Hi, next project: a benchtop syringe pump for research labs. It holds two syringes side by side, and it has to both infuse and withdraw to a programme. Plan on 1,500 a year. People will use everything from microlitre glass syringes to 140 ml disposables, so barrels of 6 to 41 mm outside, flanges up to 8 mm thick and plunger heads of 1 to 12 mm. The 140 ml ones need about 120 mm of plunger travel.

They push thick liquids, so I want 300 N on the plungers together, and it must withdraw against full vacuum with two of the largest. Plunger steps of 0.1 µm or finer, yet at least 150 mm/min for refilling. If the power fails, a pressurised syringe must not push the drive back. To change syringes, the user frees the drive with one hand, with no more than 25 N of finger force, and slides it where it's needed. We also want limits at both ends that the user sets by hand and that physically stop the drive if somebody types a wrong volume.

Bench space is tight: 350 mm wide, 250 deep and 230 high with the syringe clamp fully raised, not counting syringes and plugs. It should also stand on its end, so that bubbles rise to the outlet. 5 kg at most, because people carry it between rooms. It runs on 100 to 240 V through a standard IEC C14 inlet, at 4 to 40 °C. It gets wiped with 70% ethanol, and leaking syringes must not wet the electronics. Bore, rate and volume are entered on the pump itself; a computer, a footswitch, trigger lines and a second pump must be able to connect as well.

---

**What the largest syringe does to the frame**

I design for 334 N, a tenth over the 300 N asked. The syringes lie in 90° vees, because a vee takes any barrel without adapters. The vee's root is 18.5 mm above the deck, so a 41 mm barrel has its axis at 18.5 + 20.5 × √2 = 47.5 mm. The lead screw runs at 12 mm. Full thrust therefore tips the pusher with 334 N × 35.5 mm = 11.9 N m. Withdrawal is milder: a 39.2 mm bore at full vacuum pulls 122 N, so two pull 245 N.

The screw lies low between two 10 mm guide rods, with a drive block on the left and a syringe holder on the right. Both blocks stand on a 6 mm aluminium plate. Bolting them straight to a plastic housing would save that plate, but PC-ABS is about thirty times less stiff than aluminium and creeps under a steady load. With the plate, the thrust closes its loop in metal and the housing only carries weight.

A motor in line with the screw is the simplest drive. The motor and encoder are 64 mm long, and a coupling takes about 20 more. Starting at the screw's bearings, that makes the pump about 360 mm wide with its end feet, over the limit. I hang the motor under the deck and bring the drive up with a belt.

**Fine steps, and no creeping back**

A ball screw would need less torque, but it runs backwards under load and its nut can't be opened. I take a 5/16-24 thread, rolled on stainless. Its lead is 1.058 mm and its lead angle about 2.7°, well below the friction angle, so a pressurised syringe can't turn it.

A 0.9° motor in sixteenth steps makes 6,400 steps a turn. Driving directly, that is 0.165 µm a step, too coarse. Pulleys of 20 and 40 teeth halve it to 0.083 µm. At 150 mm/min the motor turns at 284 rev/min. Full thrust takes about 334 N × 3.6 mm × 0.22 = 0.26 N m at the screw, or 0.16 N m at the motor with losses, against 0.31 N m available.

Two 626 ball bearings locate the screw, preloaded by a 0.1 mm shim between their outer rings; a third bearing floats in the holder. The rings stand 0.25 mm proud of their seat, so the 3 mm motor plate clamps them. When infusing, the screw pushes back onto that plate.

**A nut that opens under two fingers**

For free sliding the nut is split. The 60° thread pushes each half off the screw with about 334 × tan 30° / π = 61 N. A spring strong enough to hold that would be far too strong for fingers. So each brass half carries a 4 mm pin in a cam slot with a level end, which locks it shut; the spring only returns the slide. The halves close from above and below, so their forces cancel on the screw.

Pinching two tabs moves the slide 6 mm, and 30° ramps open each half 2 mm. The thread needs 1.6 mm, because the half wraps round the screw. The spring, at 1 N/mm, works from 20 down to 14 mm with a free length of 27, so it gives 7 to 13 N.

The pusher's bearing housings are 77 mm long, with bushes 61 mm apart between centres. Tipping loads each bush with 97 N. One syringe taking all the thrust, 28 mm off centre, brings that to 124 N, or 0.8 MPa on a 10 × 15 mm bush. Such long housings cost travel, so both end blocks have recesses 22 mm deep for them and the stops. Without the left one, the travel would fall by 22 mm and miss the 120.

**Holding barrels, flanges and heads**

One 3 mm steel bracket traps the plunger heads against the pusher, another the flanges against the holder. Each slides on slotted side tabs and is locked by a 4 mm cross shaft and a knob. The gaps reach 12 and 8 mm.

An M-shaped bar on a knurled M6 screw presses the barrels down. With its ridges up it reaches barrels of 24 mm and over; turned over, its rubber bumpers reach the small ones.

The travel limits are slit collars on the front rod. The motor could stall at about 334 × 310 / 160 = 650 N, so the collars must hold that. The collar stands 47.5 mm off the screw, so a stall loads each bush with up to 650 × 47.5 / 61 / 2 = 253 N, or 1.7 MPa. The encoder then reports the lost steps.

**Leaks and the case**

The housing is a 3.5 mm PC-ABS moulding. Its arched front, screen recess, sump and screw bosses come out of one mould, which 1,500 a year justifies. The plate sits in a recess with a 3 mm sump beneath, and liquid leaves by a gutter in the right side. The sump's only opening into the case, for the motor, has a kerb and a foam seal squeezed from 3 to 2.1 mm. With the pump on end the right gutter is at the top, and liquid would gather against this seal. A second gutter, 10 mm wide and level with the sump's floor, therefore leads from the sump's left end out through the left side. The 4.3 inch touch screen slopes at 43° under a bonded film, with a foam gasket round its window.

Below is a chassis of 1.2 mm stainless sheet with one bend. It carries the bought 24 V supply, the C14 inlet with its two-pole switch, a control board and a connector board. With an efficiency of 85% and a power factor of 0.55, both estimated, the supply's full 50 W takes 50 / (0.85 × 0.55 × 100) = 1.1 A at 100 V. A 0.5 A fuse would blow, so the inlet has a 2 A time-lag fuse. That still protects the switch, bought for 10 A, and the 0.75 mm² leads, which carry 6 A. The mechanism is insulated by plastic and anodising, so its bare motor plate has its own earth lead to the chassis; contact from there through the anodised joints is to be tested.

**Making and assembling it**

The end blocks and pusher are milled from 6061, with the rod bores cut in one set-up, since the pusher binds if they aren't parallel; inside corners are round for the cutter. Flat parts are laser cut and bent. Rods are 420 stainless, hardened and ground to 9.98 mm. Each half nut is tapped as a whole nut, and the other half is then cut away. Cross shafts are cold headed; tabs and knobs are moulded.

The pusher is built first: bushes, slide, spring, pins and tabs, nut halves, cover, bracket. Then the drive block takes bearings, motor plate, screw and pulley, followed by the rods, left stop, pusher, right stop and holder. The plate's plain holes let the blocks settle on the rods; they are tightened with the pusher run to each end. The motor and belt follow, the mechanism drops into the housing, and the housing closes over the wired chassis.

**Check against the brief**

- Syringes: barrels, flanges and heads met. The turned bar reaches down to 21.6 mm, past a 6 mm barrel's top at 25.7, and the gaps open to 8 and 12 mm. Two flanges wider than 56 mm touch, and must lie with their wings upright.
- Travel: met, 125.5 mm against 120, with both gaps fully open. An empty syringe needs 6 mm of bare stem for the two brackets, and a full one may stand out 151 mm at most; to be tested with each make.
- Thrust: 334 N by calculation, with nearly twice the torque in hand; to be tested, including the motor plate's spring.
- Vacuum: 245 N against an estimated 400 N of grip from finger-tight knobs; to be tested. The brackets may give about 0.25 mm at full thrust, which costs volume on reversal that the software must make up.
- Step: met, 0.083 µm against 0.1. That is resolution; the thread's accuracy is still to be measured.
- Speed: to be tested at full thrust.
- No creeping back: met by the lead angle, 2.7° against 6.6° of friction even at a coefficient of 0.1.
- Finger force: met with the pressure off, about 15 N greased and an estimated 19 N dry. Under full thrust the cam pins also rub in their slots, which at a friction of 0.15 adds 2 × 61 × 0.15 = 18 N to the first 8 N. That is 26 N, over the 25 allowed, so the pins need rollers; to be tested.
- Hand-set limits: collar grip to be tested at 650 N.
- Size: met, within 350 × 250 × 230 mm. 309 mm wide, 333 while the clamp bar swings round; 223 deep; 201 high with the clamp screw right up.
- On end: four rubber feet on the left end finish level; how far it can tilt with two full syringes has to be worked out.
- Mass: about 4.9 kg by calculation, close to the limit; to be weighed. Over 5 kg, the mechanism plate must be lightened.
- Mains: met by calculation. The bought supply takes 100 to 240 V, and the 2 A fuse carries its 1.1 A at 100 V; the surge at switching on is to be tested. Temperature range: to be tested.
- Ethanol and leaks: to be tested, above all on the moulded parts and the foam. With the pump on end the sump drains through the left gutter. The kerb then stands only 2.9 mm above the sump's end wall, so the last drops that cling there may still touch the seal; to be tested in that position too. A leak can also run down the screw there, through the drive block's 14 mm hole and along the belt into the case; the hole needs a shield, which isn't in the model yet.
- Connections: met, with serial, USB, trigger, footswitch and two link ports.
- Entry and programme: the touch screen is drawn; its software isn't shown, and must be written and tested.

design.py (build123d, millimetres) builds the pieces and their assembly, and ends with product, the parts list, where each made piece names the folder of its shop programs. Its other words: bodies: what moves as one, the first standing still; joins: how the copies of a body hold; joints: a tree, each at 0 in the pose drawn; after: joints that move first; stops: copies that meet at the end of a range; couples: gears, screws, belts and cables; followers: pushed along until they touch; springs: their two ends; cables: drawn only; order: each copy with the way it comes from, and how far; show: about six seconds of the product at work; pushed: stays until it is moved on; yearly: how many are made in a year; spec: the ratings, loads, sizes and flows of such a product; harnesses: wires and cables with their ends, holds and runs, cut to length. Part 1 of 3:

FILE: design.py
"""Programmable infuse/withdraw syringe pump for two syringes: 334 N, 0.083 um a microstep."""
from functools import cache
from math import asin, cos, pi, radians, sin, sqrt, tan

from build123d import *


# Housing
DECK, HEM, REAR, FRONT = 102, 5, 60, -156  # top, lower edge, rear face, foremost point
HALF_W, WALL, DRAFT = 149.5, 3.5, 1  # half the width at the deck
NOSE_R, BOW_R = 90, 1400  # the front's arch from the side, its bow from above
SLOPE, RECESS_Y, RECESS_W, RECESS_L, RECESS_BOW = 43, -61.5, 174, 113, 5.5
PANEL = Plane((0, RECESS_Y, DECK), (1, 0, 0), (0, -sin(radians(SLOPE)), cos(radians(SLOPE))))  # floor of the recess
OVERLAY_W, OVERLAY_TOP, OVERLAY_END, OVERLAY_R, OVERLAY_T = 136, 5.5, 106.5, 15, 0.5
SCREEN_AT, SCREEN, GLASS = 53, (96.5, 55), (105.5, 67)
GASKET, GASKET_T, GLASS_DOWN = [(GLASS[0] - 1, GLASS[1] - 1), (SCREEN[0] + 1, SCREEN[1] + 1)], 1.5, 1  # foam, squeezed a third
SCREEN_PLACE, WINDOW = PANEL.location * Pos(0, -SCREEN_AT, -OVERLAY_T), (GLASS[0] + 1, GLASS[1] + 1)
DISPLAY_HOLES = [(x, y) for x in (-59, 59) for y in (-30, 30)]
LAMP = (113.5, -96, 88)  # where the run lamp's flange seats
FLANGE_T, FLANGE_W = 3.6, 12  # rim of the rear opening
REAR_SCREWS = [(x, z) for x in (-143, 143) for z in (25, 82)]
REAR_SLOT = (4.2, 3.4)  # under their heads, for the scatter of the moulding's width
FLOOR_SCREWS = [(x, -139) for x in (-76, 76)]
MOTOR_GAP_X, MOTOR_GAP, MOTOR_GAP_R = -90, (96, 51), 3  # opening in the deck
SUMP, KERB_W, KERB_H, SEAL_T = 3, 5.4, 0.9, 3  # spills run under the plate, and round the opening's kerb, whose foam seal is squeezed 30%
DRAIN_X, DRAIN_W, DRAIN_DEPTH = 119, 10, 16.5  # they leave by a gutter in the right side, which also takes the clamp screw's tip, and on end by one in the left
BOSS_D, BOSS_HOLE = 8, (4, 5)  # blind, for the plate's screws

# Chassis
FOOT_H, SHEET, BEND_R, CHASSIS_W, CHASSIS_TOP = 6, 1.2, 1.5, 294, 98
FLOOR = FOOT_H + SHEET
FEET = [(s * x, y) for s in (-1, 1) for x, y in ((90, -133), (134, 44))]  # the front pair stands by the floor screws
VENT_AT, VENT_D, VENT_PITCH, VENT_ROWS, FAN_PITCH = (-70, 62), 3.2, 6.8, (4, 6, 7, 6, 7, 6, 4), 40
KNOCKOUT, KNOCKOUT_AT, BRIDGE = (11.5, 24), (-120, 68), 1.2
STUDS = [(-119, 45), (55, 62)]  # mechanism's bond, protective earth
LUG_T, LOCK_T, LUGS = 0.8, 0.9, [(0, 0), (1, 0), (1, 1)]  # stud and place: each earth lug has its own washer and nut
LUG_STACK = LUG_T + LOCK_T + 3.2
INLET_AT, INLET_CUT, INLET_LUGS = (105, 62), (47.5, 27.5), 20  # IEC 60320 C14
SUPPLY_AT, SUPPLY_HOLES = (97, -59), [(x, y) for x in (-31, 31) for y in (-37, 37)]  # its screws may enter 2 at most
STANDOFF, BOARD_T = 10, 1.6
BOARD_Z = FOOT_H + STANDOFF
CONTROL_AT, CONTROL_SIZE = (-72, -48), (116, 80)
CONTROL_HOLES = [(x, y) for x in (-54, 54) for y in (-36, 36)]
PORTS_AT, PORTS_SIZE = (18, 33.3), (184, 50)
PORTS_HOLES = [(-88, -21), (-88, 14), (0, -21), (88, -21), (88, 14)]
PORT_X = {"source": -55, "link in": -38, "link out": -23, "usb": -4, "io": 28, "serial": 66, "foot": 92}
DSUBS, DSUB_Z = [("io", 27.5, 33.3), ("serial", 19.2, 25)], BOARD_Z + BOARD_T + 6.3  # D-sub 15 and 9: port, cut-out, posts
RIBBON_X, POST_D, POST_PITCH = -38, 2.85, 0.635  # the jack posts are 4-40 UNC
PLUGS = {"dc": "DC GND", "motor": "A2 A1 B1 B2", "encoder": "+5V ENC_A ENC_B GND", "display": "+5V LCD_TX LCD_RX LCD_RESET GND", "lamp": "LAMP_A LAMP_K",
         "ports": "+5V +24V GND USB_DM USB_DP GND TXD RXD LINK_TX LINK_RX LINK_DE FOOT TRIGGER REVERSE RUNNING SYNC"}  # nets, from pin 1 on

# Mains switch, inside the bought inlet: depths count from the rocker's pivot. In each pole a sprung plunger crosses a knife edge and tips the blade on it
SWITCH_AT, SWITCH_WELL, POLES, BARRIER_T = (14, 0, 2), (13, 19.2, 17), (-3.5, 3.5), 1
ROCKER_TILT, ROCKER_HEEL, TRUNNION, NOZZLE = 9, (8.2, 3), (1.2, 15), (4.4, 11)  # a square nozzle guides each plunger
BLADE, BLADE_TILT, BLADE_NECK, BLADE_EAR = (3.6, 17, 0.5), 12, 2.4, (3.35, 4.6)  # greased; its ears' place and height
KNIFE_DEPTH, CONTACT_Y, TERMINAL_T, SWITCH_PLAY = 14, 8, 0.8, 0.1
CLICK_D, CLICK_L, CLICK_WIRE, CLICK_COIL, CLICK_FREE, CLICK_FITTED = 2.8, 7, 0.3, 2.6, 10, 7  # plunger and spring
CLICK_RATE, CLICK_TRAVEL = 0.68, 1
CLICK_TIP = (KNIFE_DEPTH * cos(radians(BLADE_TILT)) - BLADE[2] - CLICK_D / 2) / cos(radians(ROCKER_TILT + BLADE_TILT)) + CLICK_D / 2
CLICK_SEAT = CLICK_TIP - CLICK_L - CLICK_FITTED

# Mechanism: heights count from the deck, y from the lead screw
PLATE_L, PLATE_W, PLATE_T = 292, 90, 6
PLATE_SCREWS = [(x, s * y) for x, y in ((-65, 35), (82, 25)) for s in (-1, 1)]
SUMP_Z, BOSSES = DECK - PLATE_T - SUMP, [(x, y, DECK - PLATE_T) for x, y in PLATE_SCREWS]
BELT_WAY = (-138, -113)  # window in the plate
BLOCK_W, BLOCK_H, EDGE, LEAD_IN = 114, 34, 0.8, 0.5
AXIS_Z, ROD_Y, ROD_D, ROD_PLAY, ROD_FROM, ROD_TO = 12, 47.5, 10, 0.02, -146, 128.5
NOTCH_Y, NOTCH_H, NOTCH_L, NOTCH_R = 36, 23.5, 22, 4.2  # recesses that the pusher's bearings enter
DRIVE_X, DRIVE_L, HOLDER_X, HOLDER_L, HOLDER_W = -96.5, 52.5, 98.5, 50.5, 109
DRIVE_SCREWS = [(x, s * y) for x, y in ((-6, 14), (-35, 38)) for s in (-1, 1)]
HOLDER_SCREWS = [(x, y) for x in (14, 41) for y in (-17, 17)]
DRIVE_SET, HOLDER_SET = -31, 26.5  # the rods' set screws
CHAMBER_X, CHAMBER_W, CHAMBER_H, CHAMBER_R = -20.5, 47, 30, 6.5  # room for the pulley
COVER_W, COVER_H, COVER_T = 108, 32, 2
COVER_SEAT, THROAT_D, HOLDER_EDGE, BEND_ROOM = (COVER_W + 0.4, COVER_H + 0.2), 14, 2.5, 2.5
UPRIGHT_FEET = [(y, 27.5) for y in (-33, 33)]
SIDE_FEET = [(-78, 22), (40, 22)]  # on the housing's left side
KEY_AT, KEY_HOLE, KEY_AF, KEY_LEGS, MAGNET = (-12, 29), (4.2, 50), 2.5, (56, 18), (4, 1.5)  # ISO 2936 key in the rear face, on a magnet
KEY_OUT = KEY_LEGS[0] - KEY_AF / 2 - KEY_HOLE[1] + MAGNET[1]
BEARING_D, BEARING_B, JOURNAL, SHOULDER_D = 19, 6, 6, 10  # ball bearing 626
FIXED_SEAT, FAR_JOURNAL = BEARING_D - 0.005, JOURNAL + 0.005  # K7 and k5
SHIM, RING_PROUD = 0.1, 0.25  # a shim between the outer rings preloads the fixed pair, and the motor plate clamps them
SCREW_D, LEAD, THREAD_FROM, THREAD_TO, SCREW_TIP = 7.94, 1.058, -94.5, 99, -145.5  # 5/16-24 UNF, greased
MOTOR_PLATE_T, RETAINER_Y, SPACER_L, PULLEY_L = 3, 18.5, 4, 16
MOTOR_X, CHAMBER_FLOOR, FIXED_DEPTH = DRIVE_X + CHAMBER_X, CHAMBER_X + RING_PROUD, 2 * BEARING_B + SHIM - RING_PROUD
PULLEY_X = MOTOR_X - SPACER_L - PULLEY_L
COLLAR_L = THREAD_FROM - MOTOR_X - 2 * BEARING_B
MOTOR_Z, MOTOR_SIDE, MOTOR_L, BOND_Z = AXIS_Z - 48.6, 42.3, 48, -66  # NEMA 17 at the reach of a 158 mm belt
MOTOR_HOLES, MOTOR_SLOT = [(a, b) for a in (-15.5, 15.5) for b in (-15.5, 15.5)], (-1.5, 4.5)  # down to tension the belt, up to slip it on
BOND_TAB = (6, 12)  # its blade lies this far below the screw, and is this long
VEE_Y, VEE_Z, FLOAT_DEPTH, SEAT_DEPTH = 28, 18.5, 8, 31

PUSHER_X, PUSHER_T, PUSHER_LOW, PUSHER_TOP = -38, 36, 1.5, 58.5
SLEEVE_L, SLEEVE_Y, SLEEVE_TOP, SLEEVE_EDGE, BUSH_D, BUSH_L = 77, 38.5, 21, 4, 12, 15
GROOVES = [(-9.5, 36, 46), (-22, 24, 31)]  # for the bracket's tab and finger: from x, low, high
GROOVE_DEPTH, BEND_STEP = (BLOCK_W - HOLDER_W) / 2, 2.5  # the tab stands 0.5 proud of its groove
RECESS_AT, RECESS = (-12.5, 28.5), (9, 4, 6)
TAB_W, TAB_H, TAB_Y, TAB_LIFT, TAB_HOLE = 17.5, 21, (-4.5, 8.5), 0.4, (5, 12.1)

RELEASE, LIFT, RAMP, CAM_D, CAM_L = 6, 2.2, 30, 4, 18  # the tab's travel opens both halves, which are clear of the thread at 1.6
CAM_PINS = {1: (-2.5, 37), -1: (11, 39)}  # of the half that opens upward, and of the one that opens downward
CAM_SLOT, CAM_PLAY, CAM_RISE, CAM_PRESS = 4.4, 0.05, 2.4, 0.02  # the slot's width, its play behind the pin, its rise
NUT_W, NUT_LEG, NUT_Z, NUT_GAP, NUT_PLAY, SCREW_WAY = 30, 7, (3.7, 43), 1, 0.05, 10
SLIDE_T, SLIDE_Z, SLIDE_WAY, POCKET_R = 9, (30, 46), 92, 4.2  # slide, slots and halves are greased
SLIDE_Y = (0.5 - SLIDE_WAY / 2, SLIDE_WAY / 2 - RELEASE - 0.5)
NUT_COVER_T, NUT_COVER_W, LEDGE, NUT_SCREWS = 3, 50, 2, [(y, z) for y in (-20, 20) for z in (7, 24)]
NUT_X = (NUT_COVER_T - PUSHER_T / 2 + NUT_PLAY, -SLIDE_T / 2 - NUT_PLAY)
SPRING_D, SPRING_WIRE, SPRING_SEAT, SPRING_Z, SPRING_FREE = 6, 0.7, 26, sum(SLIDE_Z) / 2, 27
STEM_D, STEM_Y, STEM_L, POST_L = 5, 15.5, 35, 22  # both pins are pressed to the floors of their holes
STEM_TOP, STEM_WAY, STEM_WAY_Y = PUSHER_TOP + TAB_LIFT + TAB_HOLE[1], STEM_D + RELEASE, RELEASE / 2 - STEM_Y  # the way's wall stops the stem at both ends

BRACKET_T, BRACKET_R, BRACKET_Y, SLOT_W = 3, 2.5, HOLDER_W / 2 + 0.15, 4.3
SHAFT_D, SHAFT_HOLE, SHAFT_L, SHAFT_THREAD, NECK_L = 4, 4.8, 125, 8.2, 2.5
CLIP, CLIP_AT = (3.2, 0.6), 2 * (BRACKET_Y + BRACKET_T) + 0.3  # DIN 6799 clip that keeps the shaft in
NECK = SHAFT_D / 2 - sqrt(SLOT_W ** 2 - SHAFT_D ** 2) / 2  # the square neck needs a slot this much longer
PLUNGER_SHAFT, PLUNGER_GAP, PLUNGER_SHUT, PLUNGER_OPEN = (10, 41), 9, 1, 12
PLUNGER_TOP, STEM_NOTCH, BARREL_WALL = 52, 40, 0.9  # the notches follow the vees, less than a barrel's wall inside them
FLANGE_SHAFT, FLANGE_GAP, FLANGE_OPEN, FLANGE_Z = (35, 14.5), 7, 8, (NOTCH_H + 0.3, 31.5)
PIN_AT, PIN_D, PIN_PRESS, PIN_SHOULDER, PIN_GRIP = (8.5, 27.6), 3, 0.03, BRACKET_T + 0.4, 6
SHAFT_HEAD, PIN_HEAD, DOME_RIM = (9, 2.5), (8.5, 2.5), 0.6
KNOB_D, KNOB_L, KNOB_WING, KNOB_HOLLOW = 13.5, 18.5, 13.5, 6
INSERT_D, INSERT_L, INSERT_PROUD, CLIP_ROOM = 9.5, 11, 0.5, (7.5, 2.8)  # moulded in: greased brass bears on the bracket, so the grip can't creep
CLAMP_X, CLAMP_W, CLAMP_T, CLAMP_R = 27, 52, 2, 2
CLAMP_Z, CLAMP_RISE, RIDGE_W, CLAMP_DROP = 44.5, 13, 10, 10
WINDOW_W, WINDOW_REACH, BUMPER_X, BUMPER_HOLE = 12, 5.5, 17, 4
CLAMP_NECK, CLAMP_HEAD, CLAMP_SHOULDER, CLAMP_SHANK, CLAMP_THREAD = (9, 6.5), (15, 12.5), (7.5, 2.3), 52, 13
RETAINER, RETAINER_WELL, RELIEF, CLAMP_WAY = (12, 6.5), (13, 7), (4.6, 1.6), 7
STOP_D, STOP_T, STOP_SCREW, STOP_SEAT, STOP_SLIT = 22, 8, 8.2, 3.5, 1.2
STOP_X = (DRIVE_X - NOTCH_L + 1 + STOP_T / 2, HOLDER_X + NOTCH_L - 1 - STOP_T / 2)

PITCH = {3: 0.5, 4: 0.7, 6: 1}
UP = (Align.CENTER, Align.CENTER, Align.MIN)
DOWN = (Align.CENTER, Align.CENTER, Align.MAX)
CUT = Mode.SUBTRACT
X, Y, Z = Vector(1, 0, 0), Vector(0, 1, 0), Vector(0, 0, 1)


def facing(way, x=0, y=0, z=0):
    """The place at x, y, z whose own z points this way."""
    return Location(Plane((x, y, z), Y if way.X else X, way))


# Cable tie mounts, by the lead that each holds along its x
TIE_H, TIES = 4, {"bond": Pos(-92, 28, FLOOR) * Rot(0, 0, 90), "dc": Pos(25, -25, FLOOR), "motor": facing(-Z, -60, -38, SUMP_Z - WALL),
                  "encoder": facing(-Z, -38, -38, SUMP_Z - WALL), "lamp": PANEL.location * facing(-Z, 74, -30, -WALL)}

SWITCH = facing(Y, INLET_AT[0], REAR, INLET_AT[1]) * Pos(SWITCH_AT)
ROCKER = SWITCH * Rot(ROCKER_TILT, 0, 0)  # switched off
CLICKS = [ROCKER * Pos(x, 0, CLICK_L - CLICK_TIP) for x in POLES]  # where each spring bears on its plunger
BLADES = [SWITCH * Pos(x, 0, -KNIFE_DEPTH) * Rot(-BLADE_TILT, 0, 0) for x in POLES]


def block(x, y, z, mode=Mode.ADD):
    """A box between two values of each of x, y and z."""
    with Locations((sum(x) / 2, sum(y) / 2, sum(z) / 2)):
        Box(*(abs(b - a) for a, b in (x, y, z)), mode=mode)


def drilled(d, depth, *places):
    with Locations(*places):
        Cylinder(d / 2, depth, align=DOWN, mode=CUT)


def tapped(d, depth, *places):
    """A blind thread, drilled three pitches deeper."""
    drilled(d, depth, *places)
    drilled(d - PITCH[d], depth + 3 * PITCH[d], *places)


def seat(d, depth, *places):
    """A fitted bore with a lead-in."""
    drilled(d, depth, *places)
    with Locations(*places):
        Cone(d / 2, d / 2 + LEAD_IN, LEAD_IN, align=DOWN, mode=CUT)


def turned(*outline):
    """A round piece about z, from the (diameter, z) corners of its section."""
    with BuildPart() as piece:
        with BuildSketch(Plane.XZ):
            Polygon(*[(d / 2, z) for d, z in outline], align=None)
        revolve(axis=Axis.Z)
    return piece.part


def ring(bore, outside, length):
    return turned((bore, 0), (outside, 0), (outside, length), (bore, length))


def rounded(*corners):
    """A flat outline through corners (x, y) or (x, y, radius)."""
    with BuildSketch() as outline:
        Polygon(*[c[:2] for c in corners], align=None)
        for x, y, r in (c for c in corners if len(c) > 2):
            fillet(outline.vertices().sort_by_distance((x, y, 0))[0], r)
    face = outline.face()
    return face if face.normal_at().Z > 0 else -face


def symmetric(*half):
    """The same, from its half on the +x side."""
    return rounded(*half, *[(-c[0], *c[1:]) for c in half[::-1]])


def bowed(half_w, top, end, bow, r, sink=0):
    """An outline on the sloping panel with a bowed lower edge; top and end count down the slope."""
    with BuildSketch() as outline:
        with BuildLine():
            Polyline((-half_w, bow - end), (-half_w, -top), (half_w, -top), (half_w, bow - end))
            ThreePointArc((half_w, bow - end), (0, -end), (-half_w, bow - end))
        make_face()
        fillet(outline.vertices(), r)
    return outline.face().moved(Pos(0, 0, -sink))


# ---- Case

def recess(inset):
    """The hollow that takes the screen, drawn in the panel's own frame and then set in place: steep sides and a bowed ledge."""
    side, ledge, radius = radians(20), radians(50), RECESS_W ** 2 / 8 / RECESS_BOW
    w, r, centre = RECESS_W / 2 + inset * tan(pi / 4 - side / 2), radius + inset * tan(pi / 4 - ledge / 2), radius - RECESS_L
    with BuildPart() as hollow:
        with BuildSketch(Plane.XZ.offset(-centre)):
            add(rounded((0, -inset), (r, -inset, 5 + inset), (r + 30 * tan(ledge), 30 - inset), (0, 30 - inset)))
        revolve(axis=Axis((0, centre, 0), Z))
        with BuildSketch(Plane.XZ.offset(-30)):
            add(symmetric((w, -inset, 3 + inset), (w + 40 * tan(side), 40 - inset)))
        extrude(amount=220, mode=Mode.INTERSECT)
    return PANEL.location * hollow.part


@cache
def housing_form(inset):
    """The housing as a solid, all its faces but the rear moved in by inset; the inner ones run out below."""
    r, low, lean = NOSE_R - inset, HEM - inset, radians(3)
    crest, knee = (BOW_R - NOSE_R, DECK - inset), (BOW_R - NOSE_R + r * cos(lean), DECK - NOSE_R + r * sin(lean))
    with BuildPart() as form:
        with BuildSketch(Plane.XZ.offset(-FRONT - BOW_R)):
            with BuildLine():
                RadiusArc(crest, knee, r)
                Polyline(knee, (knee[0] + (knee[1] - low) * tan(lean), low), (0, low), (0, crest[1]), crest)
            make_face()
        revolve(axis=Axis((0, FRONT + BOW_R, 0), Z))
        with BuildSketch(Plane.XZ.offset(-REAR)):
            add(symmetric((HALF_W - inset + (DECK + 5) * tan(radians(DRAFT)), -5), (HALF_W - inset - 5 * tan(radians(DRAFT)), DECK + 5)))
        extrude(amount=230, mode=Mode.INTERSECT)
        if not inset:
            fillet([e for e in form.edges() if abs(e.center().X) > HALF_W - 1 and e.center().Z > HEM + 1 and e.center().Y < REAR - 1], 2)
        add(recess(inset), mode=CUT)
        if not inset:
            outer = [f for f in form.faces() if f.bounding_box().size.X > 2 * HALF_W - 10]
            fillet([e for f in outer for e in f.edges() if abs(e.center().X) < RECESS_W / 2 + 20 and e.length < RECESS_W + 30 and e.center().Z > HEM + 10], 2)
        with BuildSketch(Plane.XY.offset(SUMP_Z - inset)):  # seat of the mechanism plate
            RectangleRounded(PLATE_L + 0.6 + 6 * inset, PLATE_W + 0.6 + 2 * inset, 2)
        extrude(amount=PLATE_T + SUMP + 1, taper=-DRAFT, mode=CUT)
        with BuildSketch(Plane.XY.offset(DECK - DRAIN_DEPTH - inset)):  # gutter
            with Locations((HALF_W, 0)):
                RectangleRounded(2 * (HALF_W - DRAIN_X + inset), DRAIN_W + 2 * inset, 2 + inset)
        extrude(amount=DRAIN_DEPTH + 1, taper=-DRAFT, mode=CUT)
        if not inset:  # second gutter, through the solid rim at the sump's left end
            with BuildSketch(Plane.XY.offset(SUMP_Z)):
                with Locations((-HALF_W, 0)):
                    Rectangle(10, DRAIN_W)
            extrude(amount=PLATE_T + SUMP + 1, taper=-DRAFT, mode=CUT)
    return form.part


def motor_gap(grow=0):
    return Pos(MOTOR_GAP_X, 0) * RectangleRounded(MOTOR_GAP[0] + 2 * grow, MOTOR_GAP[1] + 2 * grow, MOTOR_GAP_R + grow, mode=Mode.PRIVATE).face()


def overlay_outline(grow=0):
    return bowed(OVERLAY_W / 2 + grow, OVERLAY_TOP - grow, OVERLAY_END + grow, 3, OVERLAY_R + grow)


@cache
def housing_moulding():
    rim = REAR - SHEET
    with BuildPart() as room:
        add(housing_form(WALL))
        with BuildSketch(Plane.YZ):  # rim of the rear opening
            add(rounded((rim - FLANGE_T, FLOOR + 2), (REAR + 1, FLOOR + 2), (REAR + 1, DECK), (rim - FLANGE_T - DECK * tan(radians(0.5)), DECK)))
        extrude(amount=160, both=True, mode=CUT)
        with BuildSketch(Plane.XY.offset(FLOOR)):  # hollow posts for the floor screws
            with Locations(*FLOOR_SCREWS):
                Circle(4.5)
                Circle(2.5, mode=CUT)
        extrude(amount=30, taper=-0.5, mode=CUT)
        with Locations(LAMP):
            Cone(4.3, 4.6, 14, align=UP, mode=CUT)
    with BuildPart() as housing:
        add(housing_form(0))
        add(room.part, mode=CUT)
        block((-CHASSIS_W / 2 - 0.3, CHASSIS_W / 2 + 0.3), (rim, REAR), (0, CHASSIS_TOP + 0.3), CUT)
        with BuildSketch(Plane.XZ.offset(-REAR)):
            add(symmetric((HALF_W - FLANGE_W + 1.5, 0), (HALF_W - FLANGE_W, CHASSIS_TOP - 6, 4)))
        extrude(amount=8, mode=CUT)
        drilled(4, 8, *[facing(Y, x, REAR, z) for x, z in REAR_SCREWS])
        drilled(5, 7, *[facing(-Z, x, y, FLOOR) for x, y in FLOOR_SCREWS])
        with Locations(LAMP):  # the lamp's seat and its mouth
            Cylinder(2.5, 15, align=UP, mode=CUT)
            with Locations((0, 0, 5)):
                Cone(3.1, 3.3, 10, align=UP, mode=CUT)
        with BuildSketch(Plane.XY.offset(SUMP_Z)):
            add(motor_gap(KERB_W))
        extrude(amount=KERB_H)
        with BuildSketch(Plane.XY.offset(SUMP_Z)):
            add(motor_gap())
        extrude(amount=WALL + 1, both=True, mode=CUT)
        with Locations(*BOSSES):
            Cylinder(BOSS_D / 2, SUMP, align=DOWN)
        drilled(*BOSS_HOLE, *BOSSES)
        with BuildSketch(PANEL):
            add(overlay_outline(OVERLAY_T + 0.1))
        extrude(amount=-OVERLAY_T, taper=45, mode=CUT)
        with Locations(SCREEN_PLACE):
            Box(*WINDOW, 2 * WALL, mode=CUT)
    return housing.part


def make_housing():
    with BuildPart() as housing:
        add(housing_moulding())
        with Locations(SCREEN_PLACE), Locations(*DISPLAY_HOLES):  # under the overlay
            CounterSinkHole(1.7, 3.4, WALL, 90)
    return housing.part


def make_overlay():
    with BuildPart() as overlay:
        with BuildSketch():
            add(overlay_outline())
            with Locations((0, -SCREEN_AT)):
                RectangleRounded(*SCREEN, 0.8, mode=CUT)
        extrude(amount=OVERLAY_T)
    return overlay.part


def make_screen_gasket():
    with BuildPart() as gasket:
        with BuildSketch():
            RectangleRounded(*GASKET[0], 1)
            RectangleRounded(*GASKET[1], 1, mode=CUT)
        extrude(amount=GASKET_T)
    return gasket.part


def make_deck_seal():
    with BuildPart() as seal:
        with BuildSketch():
            add(motor_gap(KERB_W))
            add(motor_gap(), mode=CUT)
        extrude(amount=SEAL_T)
    return seal.part


def chassis_floor():
    r, y = BOW_R - WALL - 0.8, REAR - SHEET - BEND_R
    corner = FRONT + BOW_R - sqrt(r ** 2 - (CHASSIS_W / 2) ** 2)
    with BuildSketch() as floor:
        with BuildLine():
            Polyline((-CHASSIS_W / 2, corner), (-CHASSIS_W / 2, y), (CHASSIS_W / 2, y), (CHASSIS_W / 2, corner))
            RadiusArc((CHASSIS_W / 2, corner), (-CHASSIS_W / 2, corner), r)
        make_face()
        fillet(floor.vertices().group_by(Axis.Y)[0], 3)
        for at, holes, d in ((CONTROL_AT, CONTROL_HOLES, 4.2), (PORTS_AT, PORTS_HOLES, 4.2), (SUPPLY_AT, SUPPLY_HOLES, 3.4), ((0, 0), FLOOR_SCREWS, 4.5)):
            with Locations(at), Locations(*holes):
                Circle(d / 2, mode=CUT)
    return floor.face()


def dee(w, inset=0):
    return symmetric((w / 2 - 1.5 - inset, inset - 5.5, 2), (w / 2 + 0.4 - inset, 5.5 - inset, 2))


def chassis_panel():
    """The rear panel in x and z, with its vents, knock-out and ports."""
    top = BOARD_Z + BOARD_T
    with BuildSketch() as panel:
        add(symmetric((CHASSIS_W / 2, FLOOR + BEND_R), (CHASSIS_W / 2, CHASSIS_TOP, 1)))
        with Locations(VENT_AT):
            with Locations(*[((k - (n - 1) / 2) * VENT_PITCH, (row - 3) * VENT_PITCH) for row, n in enumerate(VENT_ROWS) for k in range(n)]):
                Circle(VENT_D / 2, mode=CUT)
            with GridLocations(FAN_PITCH, FAN_PITCH, 2, 2):
                Circle(VENT_D / 2, mode=CUT)
        with Locations(KNOCKOUT_AT):  # a spare port's blank hangs on two bridges
            SlotOverall(KNOCKOUT[1] + 1, KNOCKOUT[0] + 1, rotation=90, mode=CUT)
            SlotOverall(KNOCKOUT[1] - 1, KNOCKOUT[0] - 1, rotation=90)
            Rectangle(BRIDGE, KNOCKOUT[1] + 2)
        with Locations(*REAR_SCREWS):
            SlotOverall(*REAR_SLOT, mode=CUT)
        with Locations(*STUDS):
            Circle(2, mode=CUT)
        with Locations(INLET_AT):
            RectangleRounded(*INLET_CUT, 1.5, mode=CUT)
            with Locations((0, INLET_LUGS), (0, -INLET_LUGS)):
                Circle(2.1, mode=CUT)
        for port, size, rise in (("source", (9, 6), 3), ("link in", (8, 13), 6), ("link out", (8, 13), 6), ("usb", (13.5, 12.5), 5.5)):
            with Locations((PORT_X[port], top + rise)):
                RectangleRounded(*size, 0.8, mode=CUT)
        for port, w, posts in DSUBS:
            with Locations((PORT_X[port], DSUB_Z)):
                add(dee(w), mode=CUT)
                with GridLocations(posts, 0, 2, 1):
                    Circle(1.6, mode=CUT)
        with Locations((PORT_X["foot"], top + 2.8)):  # 3.5 mm jack
            Circle(4.5, mode=CUT)
    return panel.face()


def make_chassis():
    with BuildPart() as chassis:
        with BuildSketch(Plane.XY.offset(FOOT_H)):
            add(chassis_floor())
        extrude(amount=SHEET)
        with BuildSketch(Plane.YZ):
            with Locations((REAR - SHEET - BEND_R, FLOOR + BEND_R)):
                Circle(BEND_R + SHEET)
                Circle(BEND_R, mode=CUT)
                Rectangle(5, 5, align=(Align.MIN, Align.MAX), mode=Mode.INTERSECT)
        extrude(amount=CHASSIS_W / 2, both=True)
        with BuildSketch(Plane.XZ.offset(-REAR)):
            add(chassis_panel())
        extrude(amount=SHEET)
    return chassis.part


def make_board(size, *holes):
    with BuildPart() as board:
        with BuildSketch():
            RectangleRounded(*size, 2)
            with Locations(*holes):
                Circle(1.6, mode=CUT)
        extrude(amount=BOARD_T)
    return board.part


def make_control_board():
    return make_board(CONTROL_SIZE, *CONTROL_HOLES)


def make_connector_board():
    return make_board(PORTS_SIZE, *PORTS_HOLES, *[(PORT_X[port] - PORTS_AT[0] + s * posts / 2, PORTS_SIZE[1] / 2 - 9.12) for port, _, posts in DSUBS for s in (-1, 1)])


# ---- Frame and drive

PLATE_HOLES = [(DRIVE_X + x, y) for x, y in DRIVE_SCREWS] + [(HOLDER_X + x, y) for x, y in HOLDER_SCREWS]


def plate_outline():
    with BuildSketch() as outline:
        RectangleRounded(PLATE_L, PLATE_W, 3)
        with Locations((sum(BELT_WAY) / 2, 0)):
            RectangleRounded(BELT_WAY[1] - BELT_WAY[0], CHAMBER_W + 1, 3, mode=CUT)
        with Locations((HOLDER_X + CLAMP_X, 0)):
            Circle(CLAMP_WAY / 2, mode=CUT)
    return outline.face()


def make_mechanism_plate():
    with BuildPart() as plate:
        extrude(plate_outline(), -PLATE_T)
        drilled(4.5, PLATE_T, *PLATE_HOLES)  # plain holes let the blocks settle on the rods
        with Locations(*PLATE_SCREWS):
            CounterSinkHole(1.7, 3.4, PLATE_T, 90)
    return plate.part


def notches():
    """The two recesses of an end block, in y and z."""
    return [rounded((s * NOTCH_Y, -1), (s * 60, -1), (s * 60, NOTCH_H), (s * NOTCH_Y, NOTCH_H, NOTCH_R)) for s in (-1, 1)]


def make_drive_block():
    with BuildPart() as drive:
        block((-DRIVE_L, 0), (-BLOCK_W / 2, BLOCK_W / 2), (0, BLOCK_H))
        chamfer(drive.edges().group_by(Axis.Z)[-1], EDGE)
        with BuildSketch(Plane.YZ):
            add(notches())
        extrude(amount=-NOTCH_L, mode=CUT)
        for w, h, depth in ((*COVER_SEAT, COVER_T), (CHAMBER_W, CHAMBER_H, DRIVE_L + CHAMBER_FLOOR)):
            with BuildSketch(Plane.YZ.offset(-DRIVE_L)):
                add(symmetric((w / 2, -1), (w / 2, h, CHAMBER_R)))
            extrude(amount=depth, mode=CUT)
        seat(FIXED_SEAT, FIXED_DEPTH, facing(-X, CHAMBER_FLOOR, 0, AXIS_Z))
        drilled(THROAT_D, DRIVE_L, facing(X, 0, 0, AXIS_Z))
        drilled(ROD_D, DRIVE_L, *[facing(X, 0, y, AXIS_Z) for y in (-ROD_Y, ROD_Y)])
        tapped(4, 9, *[facing(-X, CHAMBER_FLOOR, y, AXIS_Z) for y in (-RETAINER_Y, RETAINER_Y)])
        tapped(3, 8, *[facing(-X, COVER_T - DRIVE_L, y, z) for y, z in UPRIGHT_FEET])
        tapped(4, 12, *[facing(-Z, x, y) for x, y in DRIVE_SCREWS])
        drilled(4, AXIS_Z, *[facing(-Z, DRIVE_SET, y) for y in (-ROD_Y, ROD_Y)])
        drilled(*KEY_HOLE, facing(Y, KEY_AT[0], BLOCK_W / 2, KEY_AT[1]))
    return drive.part


def make_pulley_cover():
    with BuildPart() as cover:
        with BuildSketch():
            add(symmetric((COVER_W / 2, 0.3, 1), (COVER_W / 2, COVER_H, CHAMBER_R)))
            with Locations(*UPRIGHT_FEET):
                Circle(1.7, mode=CUT)
        extrude(amount=COVER_T)
    return cover.part


def make_syringe_holder():
    with BuildPart() as holder:
        block((0, HOLDER_L), (-HOLDER_W / 2, HOLDER_W / 2), (0, BLOCK_H))
        chamfer(holder.edges().group_by(Axis.Z)[-1].filter_by(Axis.X), HOLDER_EDGE)
        with BuildSketch(Plane.XY):  # room for the bracket's bends
            with Locations((0, HOLDER_W / 2), (0, -HOLDER_W / 2)):
                RegularPolygon(BEND_ROOM, 4)
        extrude(amount=BLOCK_H, mode=CUT)
        with BuildSketch(Plane.YZ):
            with Locations((-VEE_Y, VEE_Z + 20), (VEE_Y, VEE_Z + 20)):
                RegularPolygon(20, 4)
        extrude(amount=HOLDER_L, mode=CUT)
        with BuildSketch(Plane.YZ):
            add(notches())
        extrude(amount=NOTCH_L, mode=CUT)
        seat(ROD_D, SEAT_DEPTH - NOTCH_L, *[facing(-X, NOTCH_L, y, AXIS_Z) for y in (-ROD_Y, ROD_Y)])
        seat(BEARING_D, FLOAT_DEPTH, facing(-X, 0, 0, AXIS_Z))
        drilled(SHAFT_HOLE, HOLDER_W, facing(Y, FLANGE_SHAFT[0], HOLDER_W / 2, FLANGE_SHAFT[1]))
        drilled(PIN_D, PIN_GRIP + 2, *[facing(s * Y, PIN_AT[0], s * HOLDER_W / 2, PIN_AT[1]) for s in (-1, 1)])
        drilled(6, BLOCK_H, (CLAMP_X, 0, BLOCK_H))
        drilled(*RETAINER_WELL, (CLAMP_X, 0, BLOCK_H))
        drilled(6.6, CLAMP_THREAD, facing(-Z, CLAMP_X))
        tapped(4, 12, *[facing(-Z, x, y) for x, y in HOLDER_SCREWS])
        drilled(4, AXIS_Z, *[facing(-Z, HOLDER_SET, y) for y in (-ROD_Y, ROD_Y)])
    return holder.part


def motor_plate_outline():
    w = CHAMBER_W / 2 - 0.3
    with BuildSketch() as outline:
        add(symmetric((w, BOND_Z - 7, 4), (w, CHAMBER_H - 1, CHAMBER_R)))
        with Locations((0, AXIS_Z)):
            Circle(7.5, mode=CUT)
            with GridLocations(2 * RETAINER_Y, 0, 2, 1):
                Circle(2.25, mode=CUT)
        with Locations((0, MOTOR_Z + sum(MOTOR_SLOT) / 2)):
            SlotCenterToCenter(MOTOR_SLOT[1] - MOTOR_SLOT[0], 22.4, rotation=90, mode=CUT)
            with Locations(*MOTOR_HOLES):
                SlotCenterToCenter(MOTOR_SLOT[1] - MOTOR_SLOT[0], 3.4, rotation=90, mode=CUT)
        with Locations((0, BOND_Z)):
            Circle(2.25, mode=CUT)
    return outline.face()


def make_motor_plate():
    with BuildPart() as plate:
        extrude(motor_plate_outline(), MOTOR_PLATE_T)
    return plate.part


def make_guide_rod():
    d, length = ROD_D - ROD_PLAY, ROD_TO - ROD_FROM
    return turned((0, 0), (d - 1, 0), (d, 0.5), (d, length - 0.5), (d - 1, length), (0, length))


SCREW_END, SCREW_FLAT = THREAD_TO + BEARING_B, (PULLEY_X + 1, PULLEY_X + 7, JOURNAL / 2 - 0.5)


def make_lead_screw():
    """Its z is the product's x. The rolled thread is listed, and drawn plain."""
    with BuildPart() as screw:
        add(turned((0, SCREW_TIP), (JOURNAL - 1.4, SCREW_TIP), (JOURNAL, SCREW_TIP + 0.7), (JOURNAL, THREAD_FROM), (SCREW_D, THREAD_FROM),
                   (SCREW_D, THREAD_TO), (FAR_JOURNAL, THREAD_TO), (FAR_JOURNAL, SCREW_END - 0.4), (FAR_JOURNAL - 0.8, SCREW_END), (0, SCREW_END)))
        block((SCREW_FLAT[2], JOURNAL), (-JOURNAL, JOURNAL), SCREW_FLAT[:2], CUT)
    return screw.part


def make_thrust_collar():
    return ring(JOURNAL + 0.05, SHOULDER_D, COLLAR_L)


def make_stop_collar():
    with BuildPart() as collar:
        Cylinder(STOP_D / 2, STOP_T)
        chamfer(collar.edges().filter_by(GeomType.CIRCLE), 0.5)
        Hole(ROD_D / 2)
        block((-STOP_D, 0), (-STOP_SLIT / 2, STOP_SLIT / 2), (-STOP_T, STOP_T), CUT)
        for d, start, depth in ((6, STOP_D, STOP_D - STOP_SEAT), (3.4, STOP_SEAT, STOP_SEAT), (3, 0, STOP_D)):
            drilled(d, depth, facing(Y, -STOP_SCREW, start))
    return collar.part


# ---- Pusher

def nut_cover_outline(play=0):
    """In y and z: a T over the ways of the slide and the nut."""
    stem, bar, low, high = NUT_COVER_W / 2 - play, SLIDE_WAY / 2 + LEDGE - play, SLIDE_Z[0] - LEDGE + play, SLIDE_Z[1] + LEDGE - play
    return symmetric((stem, PUSHER_LOW), (stem, low), (bar, low, POCKET_R), (bar, high, POCKET_R))


def make_pusher():
    x, y = PUSHER_T / 2, BLOCK_W / 2
    with BuildPart() as pusher:
        block((-x, x), (-y, y), (PUSHER_LOW, PUSHER_TOP))
        chamfer(pusher.edges().group_by(Axis.Z)[-1], EDGE)
        for s in (-1, 1):
            with BuildSketch(Plane.YZ):
                add(rounded((s * SLEEVE_Y, PUSHER_LOW), (s * y, PUSHER_LOW), (s * y, SLEEVE_TOP), (s * (SLEEVE_Y + SLEEVE_EDGE), SLEEVE_TOP), (s * SLEEVE_Y, SLEEVE_TOP - SLEEVE_EDGE)))
            extrude(amount=SLEEVE_L / 2, both=True)
            seat(BUSH_D, SLEEVE_L, *[facing(e * X, e * SLEEVE_L / 2, s * ROD_Y, AXIS_Z) for e in (-1, 1)])
            for start, low, high in GROOVES:
                for left, r, depth in ((start, 3, GROOVE_DEPTH), (x - BEND_STEP, 1.5, GROOVE_DEPTH + BRACKET_R)):  # the second is room for the bend
                    with BuildSketch(Plane.XZ.offset(-s * y)):
                        add(rounded((left, low, r), (x + 1, low), (x + 1, high), (left, high, r)))
                    extrude(amount=depth, both=True, mode=CUT)
            with BuildSketch(Plane.XZ.offset(-s * y)):  # recess at the end of the finger's groove
                with Locations(RECESS_AT):
                    SlotOverall(*RECESS[:2])
            extrude(amount=RECESS[2], both=True, mode=CUT)
        drilled(SCREW_WAY, PUSHER_T, facing(X, x, 0, AXIS_Z))
        drilled(SHAFT_HOLE, BLOCK_W, facing(Y, PLUNGER_SHAFT[0], y, PLUNGER_SHAFT[1]))
        with BuildSketch(Plane.YZ.offset(-x)):
            add(nut_cover_outline())
        extrude(amount=NUT_COVER_T, mode=CUT)
        with BuildSketch(Plane.YZ.offset(-x)):
            with Locations((0, SPRING_Z)):
                RectangleRounded(SLIDE_WAY, SLIDE_Z[1] - SLIDE_Z[0], POCKET_R)
        extrude(amount=x + SLIDE_T / 2, mode=CUT)
        block((-x, -SLIDE_T / 2), (-NUT_W / 2, NUT_W / 2), (0, SPRING_Z), CUT)
        tapped(3, 7, *[facing(-X, NUT_COVER_T - x, *at) for at in NUT_SCREWS])
        drilled(STEM_WAY, PUSHER_TOP - SLIDE_Z[1], (0, STEM_WAY_Y, PUSHER_TOP))
        drilled(STEM_D, PUSHER_TOP - STEM_TOP + POST_L, (0, STEM_Y, PUSHER_TOP))
    return pusher.part


def nut_outline(way):
    """In y and z. The lower half has a leg that reaches up past the other to its own cam slot."""
    w, (low, top), split = NUT_W / 2 - NUT_PLAY, NUT_Z, AXIS_Z + way * NUT_GAP / 2
    if way > 0:
        return rounded((-w, split), (NUT_LEG - NUT_PLAY, split), (NUT_LEG - NUT_PLAY, top), (-w, top))
    return rounded((-w, low), (w, low), (w, top), (NUT_LEG + NUT_PLAY, top), (NUT_LEG + NUT_PLAY, split), (-w, split))


def half_nut(way):
    with BuildPart() as nut:
        with BuildSketch(Plane.YZ.offset(NUT_X[0])):
            add(nut_outline(way))
        extrude(amount=NUT_X[1] - NUT_X[0])
        drilled(SCREW_D, PUSHER_T, facing(X, 0, 0, AXIS_Z))
        drilled(CAM_D - CAM_PRESS, PUSHER_T, facing(X, 0, *CAM_PINS[way]))
    return nut.part


def make_half_nut():
    return half_nut(1)


def make_lower_half_nut():
    return half_nut(-1)


def cam_slot(way, radius):
    """In y and z, about a pin's path: level where the nut is shut, then a ramp."""
    (y, z), run = CAM_PINS[way], CAM_RISE / tan(radians(RAMP))
    z -= way * ((CAM_SLOT - CAM_D) / 2 - CAM_PLAY)
    path = Wire.make_polygon([(y, z), (y + run - RELEASE, z), (y - RELEASE, z + way * CAM_RISE)], close=False)
    return Face(path.offset_2d(radius))


def slide_outline():
    (front, rear), low, high = SLIDE_Y, SLIDE_Z[0] + NUT_PLAY, SLIDE_Z[1] - NUT_PLAY
    return rounded((front, low, POCKET_R), (rear, low, POCKET_R), (rear, high, POCKET_R), (front, high, POCKET_R))


def make_cam_slide():
    """More than twice as long as the finger stands above it, so that it can't cock."""
    with BuildPart() as slide:
        with BuildSketch(Plane.YZ):
            add(slide_outline())
            add([cam_slot(way, CAM_SLOT / 2) for way in CAM_PINS], mode=CUT)
        extrude(amount=SLIDE_T / 2 - NUT_PLAY, both=True)
        drilled(SPRING_D + 0.4, SLIDE_Y[1] - SPRING_SEAT, facing(Y, 0, SLIDE_Y[1], SPRING_Z))
        drilled(STEM_D, STEM_L, (0, -STEM_Y, STEM_TOP))
    return slide.part


def nut_cover_blank():
    """Slotted from below: it lifts off the screw, and both halves of the nut follow."""
    with BuildSketch() as blank:
        add(nut_cover_outline(0.3))
        SlotCenterToCenter(2 * AXIS_Z, SCREW_WAY, rotation=90, mode=CUT)
    return blank.face()


def make_nut_cover():
    with BuildPart() as cover:
        extrude(nut_cover_blank(), NUT_COVER_T, Z)
        with Locations(*[facing(-Z, *at) for at in NUT_SCREWS]):
            CounterSinkHole(1.7, 3.4, NUT_COVER_T, 90)
    return cover.part


def make_nut_spring():
    return ring(SPRING_D - 2 * SPRING_WIRE, SPRING_D, SLIDE_WAY / 2 - SPRING_SEAT)


def tab_cores():
    """The hollows between a tab's crossed ribs."""
    with BuildPart() as cores:
        with BuildSketch(Plane.XZ.offset(-TAB_Y[1])):
            add(symmetric((TAB_W / 2 - 1.6, 1.6), (TAB_W / 2 - 1.6, TAB_H - 1.6, 2.4)))
            with Locations((0, TAB_H - 7), (0, TAB_H - 18)):
                Rectangle(1.2, 30, rotation=50, mode=CUT)
                Rectangle(1.2, 30, rotation=-50, mode=CUT)
        extrude(amount=TAB_Y[1] - TAB_Y[0] - 2, taper=0.6)
        with BuildSketch(Plane.XZ.offset(-4.2)):  # boss round the stem
            Rectangle(8.4, 2 * TAB_HOLE[1] + 3)
        extrude(amount=8, taper=-DRAFT, mode=CUT)
    return cores.part


def make_release_tab():
    """Smooth toward the finger, cored out on the other side."""
    with BuildPart() as tab:
        with BuildSketch(Plane.XZ.offset(-TAB_Y[1])):
            add(symmetric((TAB_W / 2, 0), (TAB_W / 2, TAB_H, 4)))
        extrude(amount=TAB_Y[1] - TAB_Y[0], taper=DRAFT)
        fillet([e for e in tab.faces().sort_by(Axis.Y)[0].edges() if e.center().Z > 1], 1.8)
        add(tab_cores(), mode=CUT)
        drilled(*TAB_HOLE, facing(-Z))
    return tab.part


# ---- Syringe retention

def plunger_plate():
    """In y and z: vee notches pass the plungers' stems and catch their heads."""
    y, side, low, w, root = BRACKET_Y - BRACKET_R, SLEEVE_Y - 0.7, SLEEVE_TOP + 1, STEM_NOTCH / 2, VEE_Z + BARREL_WALL * sqrt(2)
    return symmetric((6, 17.5, 2), (6, 3, 2), (side, 3, 2), (side, low, 7), (y, low), (y, PLUNGER_TOP, 2), (VEE_Y + w, PLUNGER_TOP, 2),
                     (VEE_Y + w, root + w, 3), (VEE_Y, root, 1), (VEE_Y - w, root + w, 3), (VEE_Y - w, PLUNGER_TOP, 3))


def plunger_tabs():
    """In x and z, from the plate's inner face: the slotted tab and the guide finger."""
    reach = PUSHER_T / 2 - PLUNGER_SHAFT[0]
    with BuildSketch() as tabs:
        for (_, low, high), length in zip(GROOVES, (26, 22)):
            add(rounded((BRACKET_R, low + 0.15), (length, low + 0.15, 3), (length, high - 0.15, 3), (BRACKET_R, high - 0.15)))
        with Locations((reach + (PLUNGER_SHUT + PLUNGER_OPEN) / 2, PLUNGER_SHAFT[1])):
            SlotCenterToCenter(PLUNGER_OPEN - PLUNGER_SHUT + 2 * NECK, SLOT_W, mode=CUT)
    return tabs.sketch


def flange_plate():
    """In y and z: it arches closely over the stop collars, which leaves a broad neck under each vee."""
    y, (low, top) = BRACKET_Y - BRACKET_R, FLANGE_Z
    root = VEE_Z - 0.3  # clear of the barrels
    return symmetric((6, 17.5, 2), (6, 3, 2), (NOTCH_Y, 3, 2), (NOTCH_Y, low, STOP_D / 2 + 0.5), (y, low), (y, top),
                     (VEE_Y + top - root, top, 2), (VEE_Y, root, 1), (VEE_Y - top + root, top, 2))


def flange_tabs():
    """In x and z: the arm to the shaft's slot is deepest beside the guide pin's slot, where the pull bends it most."""
    (low, top), (x, z) = FLANGE_Z, FLANGE_SHAFT
    near, far = x - NECK - 4.6, x + FLANGE_OPEN + NECK + 5
    with BuildSketch() as tabs:
        add(rounded((BRACKET_R, low), (2 * BRACKET_R, SLEEVE_TOP + 0.8, 2), (near, low, 1.5), (near, z - 6, 3), (far, z - 6, 3), (far, top, 3), (BRACKET_R, top)))
        for (x, z), more in ((FLANGE_SHAFT, NECK), (PIN_AT, 0.3)):
            with Locations((x + FLANGE_OPEN / 2, z)):
                SlotCenterToCenter(FLANGE_OPEN + 2 * more, SLOT_W, mode=CUT)
    return tabs.sketch


def bracket(plate, tabs):
    """A plate whose side tabs are bent toward +x."""
    with BuildPart() as piece:
        with BuildSketch(Plane.XZ.offset(-BRACKET_Y)):
            add(tabs)
        extrude(amount=-BRACKET_T)
        revolve(piece.faces().group_by(Axis.X)[0], Axis((BRACKET_R, BRACKET_Y - BRACKET_R, 0), Z), 90)
        mirror(about=Plane.XZ)
        with BuildSketch(Plane.YZ):
            add(plate)
        extrude(amount=-BRACKET_T)
    return piece.part


def make_plunger_bracket():
    return bracket(plunger_plate(), plunger_tabs())


def make_flange_bracket():
    return bracket(flange_plate(), flange_tabs())


def dome(d, h):
    with BuildPart() as head:
        with BuildSketch(Plane.XZ):
            with BuildLine():
                Polyline((0, h), (0, 0), (d / 2, 0), (d / 2, DOME_RIM))
                TangentArc((0, h), (d / 2, DOME_RIM), tangent=(1, 0))
            make_face()
        revolve(axis=Axis.Z)
    return head.part


def make_cross_shaft():
    with BuildPart() as shaft:
        add(dome(*SHAFT_HEAD))
        Box(SHAFT_D, SHAFT_D, NECK_L, align=DOWN)  # runs in the slot, so the shaft can't turn
        Cylinder(SHAFT_D / 2, SHAFT_L, align=DOWN)
        add(Pos(0, 0, -CLIP_AT - CLIP[1] - 0.05) * ring(CLIP[0], 5, CLIP[1] + 0.05), mode=CUT)
    return shaft.part


def make_guide_pin():
    d, end = PIN_D + PIN_PRESS, -PIN_SHOULDER - PIN_GRIP
    with BuildPart() as pin:
        add(dome(*PIN_HEAD))
        add(turned((0, 0), (4, 0), (4, -PIN_SHOULDER), (d, -PIN_SHOULDER), (d, end + 0.3), (d - 0.6, end), (0, end)))
    return pin.part

def make_wing_knob():
    with BuildPart() as knob:
        with BuildSketch() as outline:
            Circle(KNOB_D / 2)
            with Locations((KNOB_WING / 2, 0)):
                SlotOverall(KNOB_WING, 3.6)
            fillet([v for v in outline.vertices() if 5 < v.X < 7], 6)
        extrude(amount=KNOB_L, taper=0.8)
        fillet(knob.edges().group_by(Axis.Z)[-1], 0.6)
        drilled(INSERT_D, INSERT_L - INSERT_PROUD, facing(-Z))
        with Locations((0, 0, KNOB_L)):
            Cone(4.8, 5, KNOB_HOLLOW, align=DOWN, mode=CUT)
    return knob.part


def make_knob_insert():
    """Knurled outside, and hollowed for the shaft's clip."""
    return turned((CLIP_ROOM[0], 0), (INSERT_D, 0), (INSERT_D, INSERT_L), (SHAFT_D, INSERT_L), (SHAFT_D, CLIP_ROOM[1]), CLIP_ROOM)


def clamp_line():
    """Corners of the clamp bar's middle line in y and z, from the centre outward."""
    z, ridge = CLAMP_T / 2, CLAMP_T / 2 + CLAMP_RISE
    return [(VEE_Y - RIDGE_W / 2 - CLAMP_RISE, z), (VEE_Y - RIDGE_W / 2, ridge), (VEE_Y + RIDGE_W / 2, ridge), (VEE_Y + RIDGE_W / 2 + CLAMP_DROP, ridge - CLAMP_DROP)]


def make_clamp_bar():
    line = clamp_line()
    with BuildPart() as bar:
        with BuildLine(Plane.YZ) as path:
            FilletPolyline((0, CLAMP_T / 2), *line, radius=CLAMP_R + CLAMP_T / 2)
        with BuildSketch(Plane.XZ):
            Rectangle(CLAMP_W, CLAMP_T, align=(Align.CENTER, Align.MIN))
        sweep(path=path.wire())
        fillet(bar.faces().sort_by(Axis.Y)[-1].edges().sort_by(SortBy.LENGTH)[:2], 2)
        with BuildSketch(*[Plane((0, y, z), X, (0, s, 1)) for s, (y, z) in ((-1, line[1]), (1, line[2]))]):  # window across the ridge
            RectangleRounded(WINDOW_W, 2 * WINDOW_REACH, 2)
        extrude(amount=2, both=True, mode=CUT)
        block((-WINDOW_W / 2, WINDOW_W / 2), (line[1][0], line[2][0]), (0, 20), CUT)
        drilled(BUMPER_HOLE, 20, *[(x, VEE_Y, 20) for x in (-BUMPER_X, BUMPER_X)])
        mirror(about=Plane.XZ)
        Hole(CLAMP_SHOULDER[0] / 2 + 0.15)
    return bar.part


def clamp_screw_outline():
    (head, high), (neck, rise), (shoulder, drop) = CLAMP_HEAD, CLAMP_NECK, CLAMP_SHOULDER
    return [(4.6, -CLAMP_SHANK), (6, 0.7 - CLAMP_SHANK), (6, -drop - RELIEF[1]), (RELIEF[0], -drop - RELIEF[1]), (RELIEF[0], -drop), (shoulder, -drop), (shoulder, 0), (neck, 0), (neck, rise),
            (head - 1, rise), (head, rise + 0.5), (head, rise + high - 0.8), (head - 1.6, rise + high)]


def make_clamp_screw():
    """The head is knurled."""
    outline = clamp_screw_outline()
    return turned((0, outline[0][1]), *outline, (0, outline[-1][1]))


def make_retaining_nut():
    """Knurled: it comes off by hand to turn the bar over."""
    return ring(6, *RETAINER)


# ---- Bought parts

def make_screw(kind, d, length):
    """ISO4762 cap, ISO7380 button, ISO7045 pan, ISO10642 countersunk or ISO4026 set screw."""
    wide, high = {"ISO4762": (1.5 * d + 1, d), "ISO7380": (1.9 * d, 0.55 * d), "ISO7045": (2.4 * d - 1.6, 0.7 * d + 0.3)}.get(kind, (2.24 * d, 0))
    head = {"ISO4762": [(d, 0), (wide, 0), (wide, high - 0.3), (wide - 0.6, high)], "ISO10642": [(d, -0.62 * d), (wide, 0)], "ISO4026": [(d, 0)]}
    with BuildPart() as screw:
        add(turned((0, -length), (0.77 * d, -length), (d, 0.12 * d - length), *head.get(kind, [(d, 0), (wide, 0), (wide, high / 4), (0.85 * wide, 0.65 * high), (0.55 * wide, high)]), (0, high)))
        with BuildSketch(Plane.XY.offset(high)):
            if kind == "ISO7045":
                Rectangle(d, d / 4)
                Rectangle(d / 4, d)
            else:
                RegularPolygon(d * {"ISO4762": 0.48, "ISO4026": 0.29}.get(kind, 0.37), 6)
        extrude(amount=-0.4 * d, mode=CUT)
    return screw.part


def make_nut(d, flats, high, collar=0):
    with BuildPart() as nut:
        with BuildSketch():
            RegularPolygon(flats / 2, 6, major_radius=False)
        extrude(amount=high)
        Cylinder(flats / 2 - 0.4, high + collar, align=UP)
        Hole(d / 2)
    return nut.part


def make_insert(d, length):
    return turned((d, 0), (d + 1, 0), (d + 1, -length), (d, -length))


def make_dowel(d, length):
    return turned((0, 0), (d - 1, 0), (d, 0.5), (d, length - 0.5), (d - 1, length), (0, length))


def make_pulley(teeth, bore, hub, flange):
    """GT2 pulley for a 6 mm belt; its set screw bears on the shaft's flat."""
    outside = 2 * teeth / pi - 0.5
    with BuildPart() as pulley:
        add(turned((bore, 0), (hub, 0), (hub, 6.9), (flange, 7), (flange, 8), (outside, 8), (outside, 15), (flange, 15), (flange, PULLEY_L), (bore, PULLEY_L)))
        with Locations((0, 0, 8)), PolarLocations(outside / 2, teeth):
            Cylinder(0.6, 7, align=UP, mode=CUT)
        drilled(3, hub / 2, facing(X, hub / 2, 0, 4))
    return pulley.part


def make_belt():
    reach = AXIS_Z - MOTOR_Z
    with BuildPart() as belt:
        for more, mode in ((0.65, Mode.ADD), (0, CUT)):
            big, small = 40 / pi - 0.25 + more, 20 / pi - 0.25 + more
            a = asin((big - small) / reach)
            top, low = (big * cos(a), -big * sin(a)), (small * cos(a), -reach - small * sin(a))
            with BuildSketch():
                with BuildLine():
                    ThreePointArc((-top[0], top[1]), (0, big), top)
                    Line(top, low)
                    ThreePointArc(low, (0, -reach - small), (-low[0], low[1]))
                    Line((-low[0], low[1]), (-top[0], top[1]))
                make_face()
            extrude(amount=3, both=True, mode=mode)
    return belt.part


def make_motor():
    with BuildPart() as motor:
        Box(MOTOR_SIDE, MOTOR_SIDE, MOTOR_L, align=DOWN)
        chamfer(motor.edges().filter_by(Axis.Z), 4.5)
        Cylinder(11, 2, align=UP)
        block((-15, 15), (-18, 15), (-MOTOR_L - 16, -MOTOR_L))  # encoder
        block((-8, 8), (-MOTOR_SIDE / 2 - 4, 0), (-MOTOR_L + 1, -MOTOR_L + 8))  # socket of the windings
        drilled(5.1, 10, (0, 0, 2))
        drilled(3, 4.5, *MOTOR_HOLES)
    return motor.part


def make_motor_shaft():
    with BuildPart() as shaft:
        add(turned((0, -8), (5, -8), (5, 24), (0, 24)))
        block((2, 3), (-3, 3), (9, 24), CUT)
    return shaft.part


def make_display():
    with BuildPart() as display:
        block((-64, 64), (-37, 37), (-6.7, -5.1))
        with Locations(*[(x, y, OVERLAY_T - WALL) for x, y in DISPLAY_HOLES]):
            Cylinder(2.75, 5, align=DOWN)
            Hole(1.5)
        block((-34, -20), (-3, 3), (-12.7, -6.7))  # socket
    return display.part


def make_touch_screen():
    with BuildPart() as screen:
        block(*[(-size / 2, size / 2) for size in GLASS], (-5.1, -GLASS_DOWN))
    return screen.part


def make_run_lamp():
    with BuildPart() as lamp:
        Cylinder(2.5, 8.6, align=UP)
        fillet(lamp.edges().group_by(Axis.Z)[-1], 2.4)
        Cylinder(2.9, 1, align=UP)
        with GridLocations(2.5, 0, 2, 1):
            Box(0.5, 0.5, 4, align=DOWN)
    return lamp.part
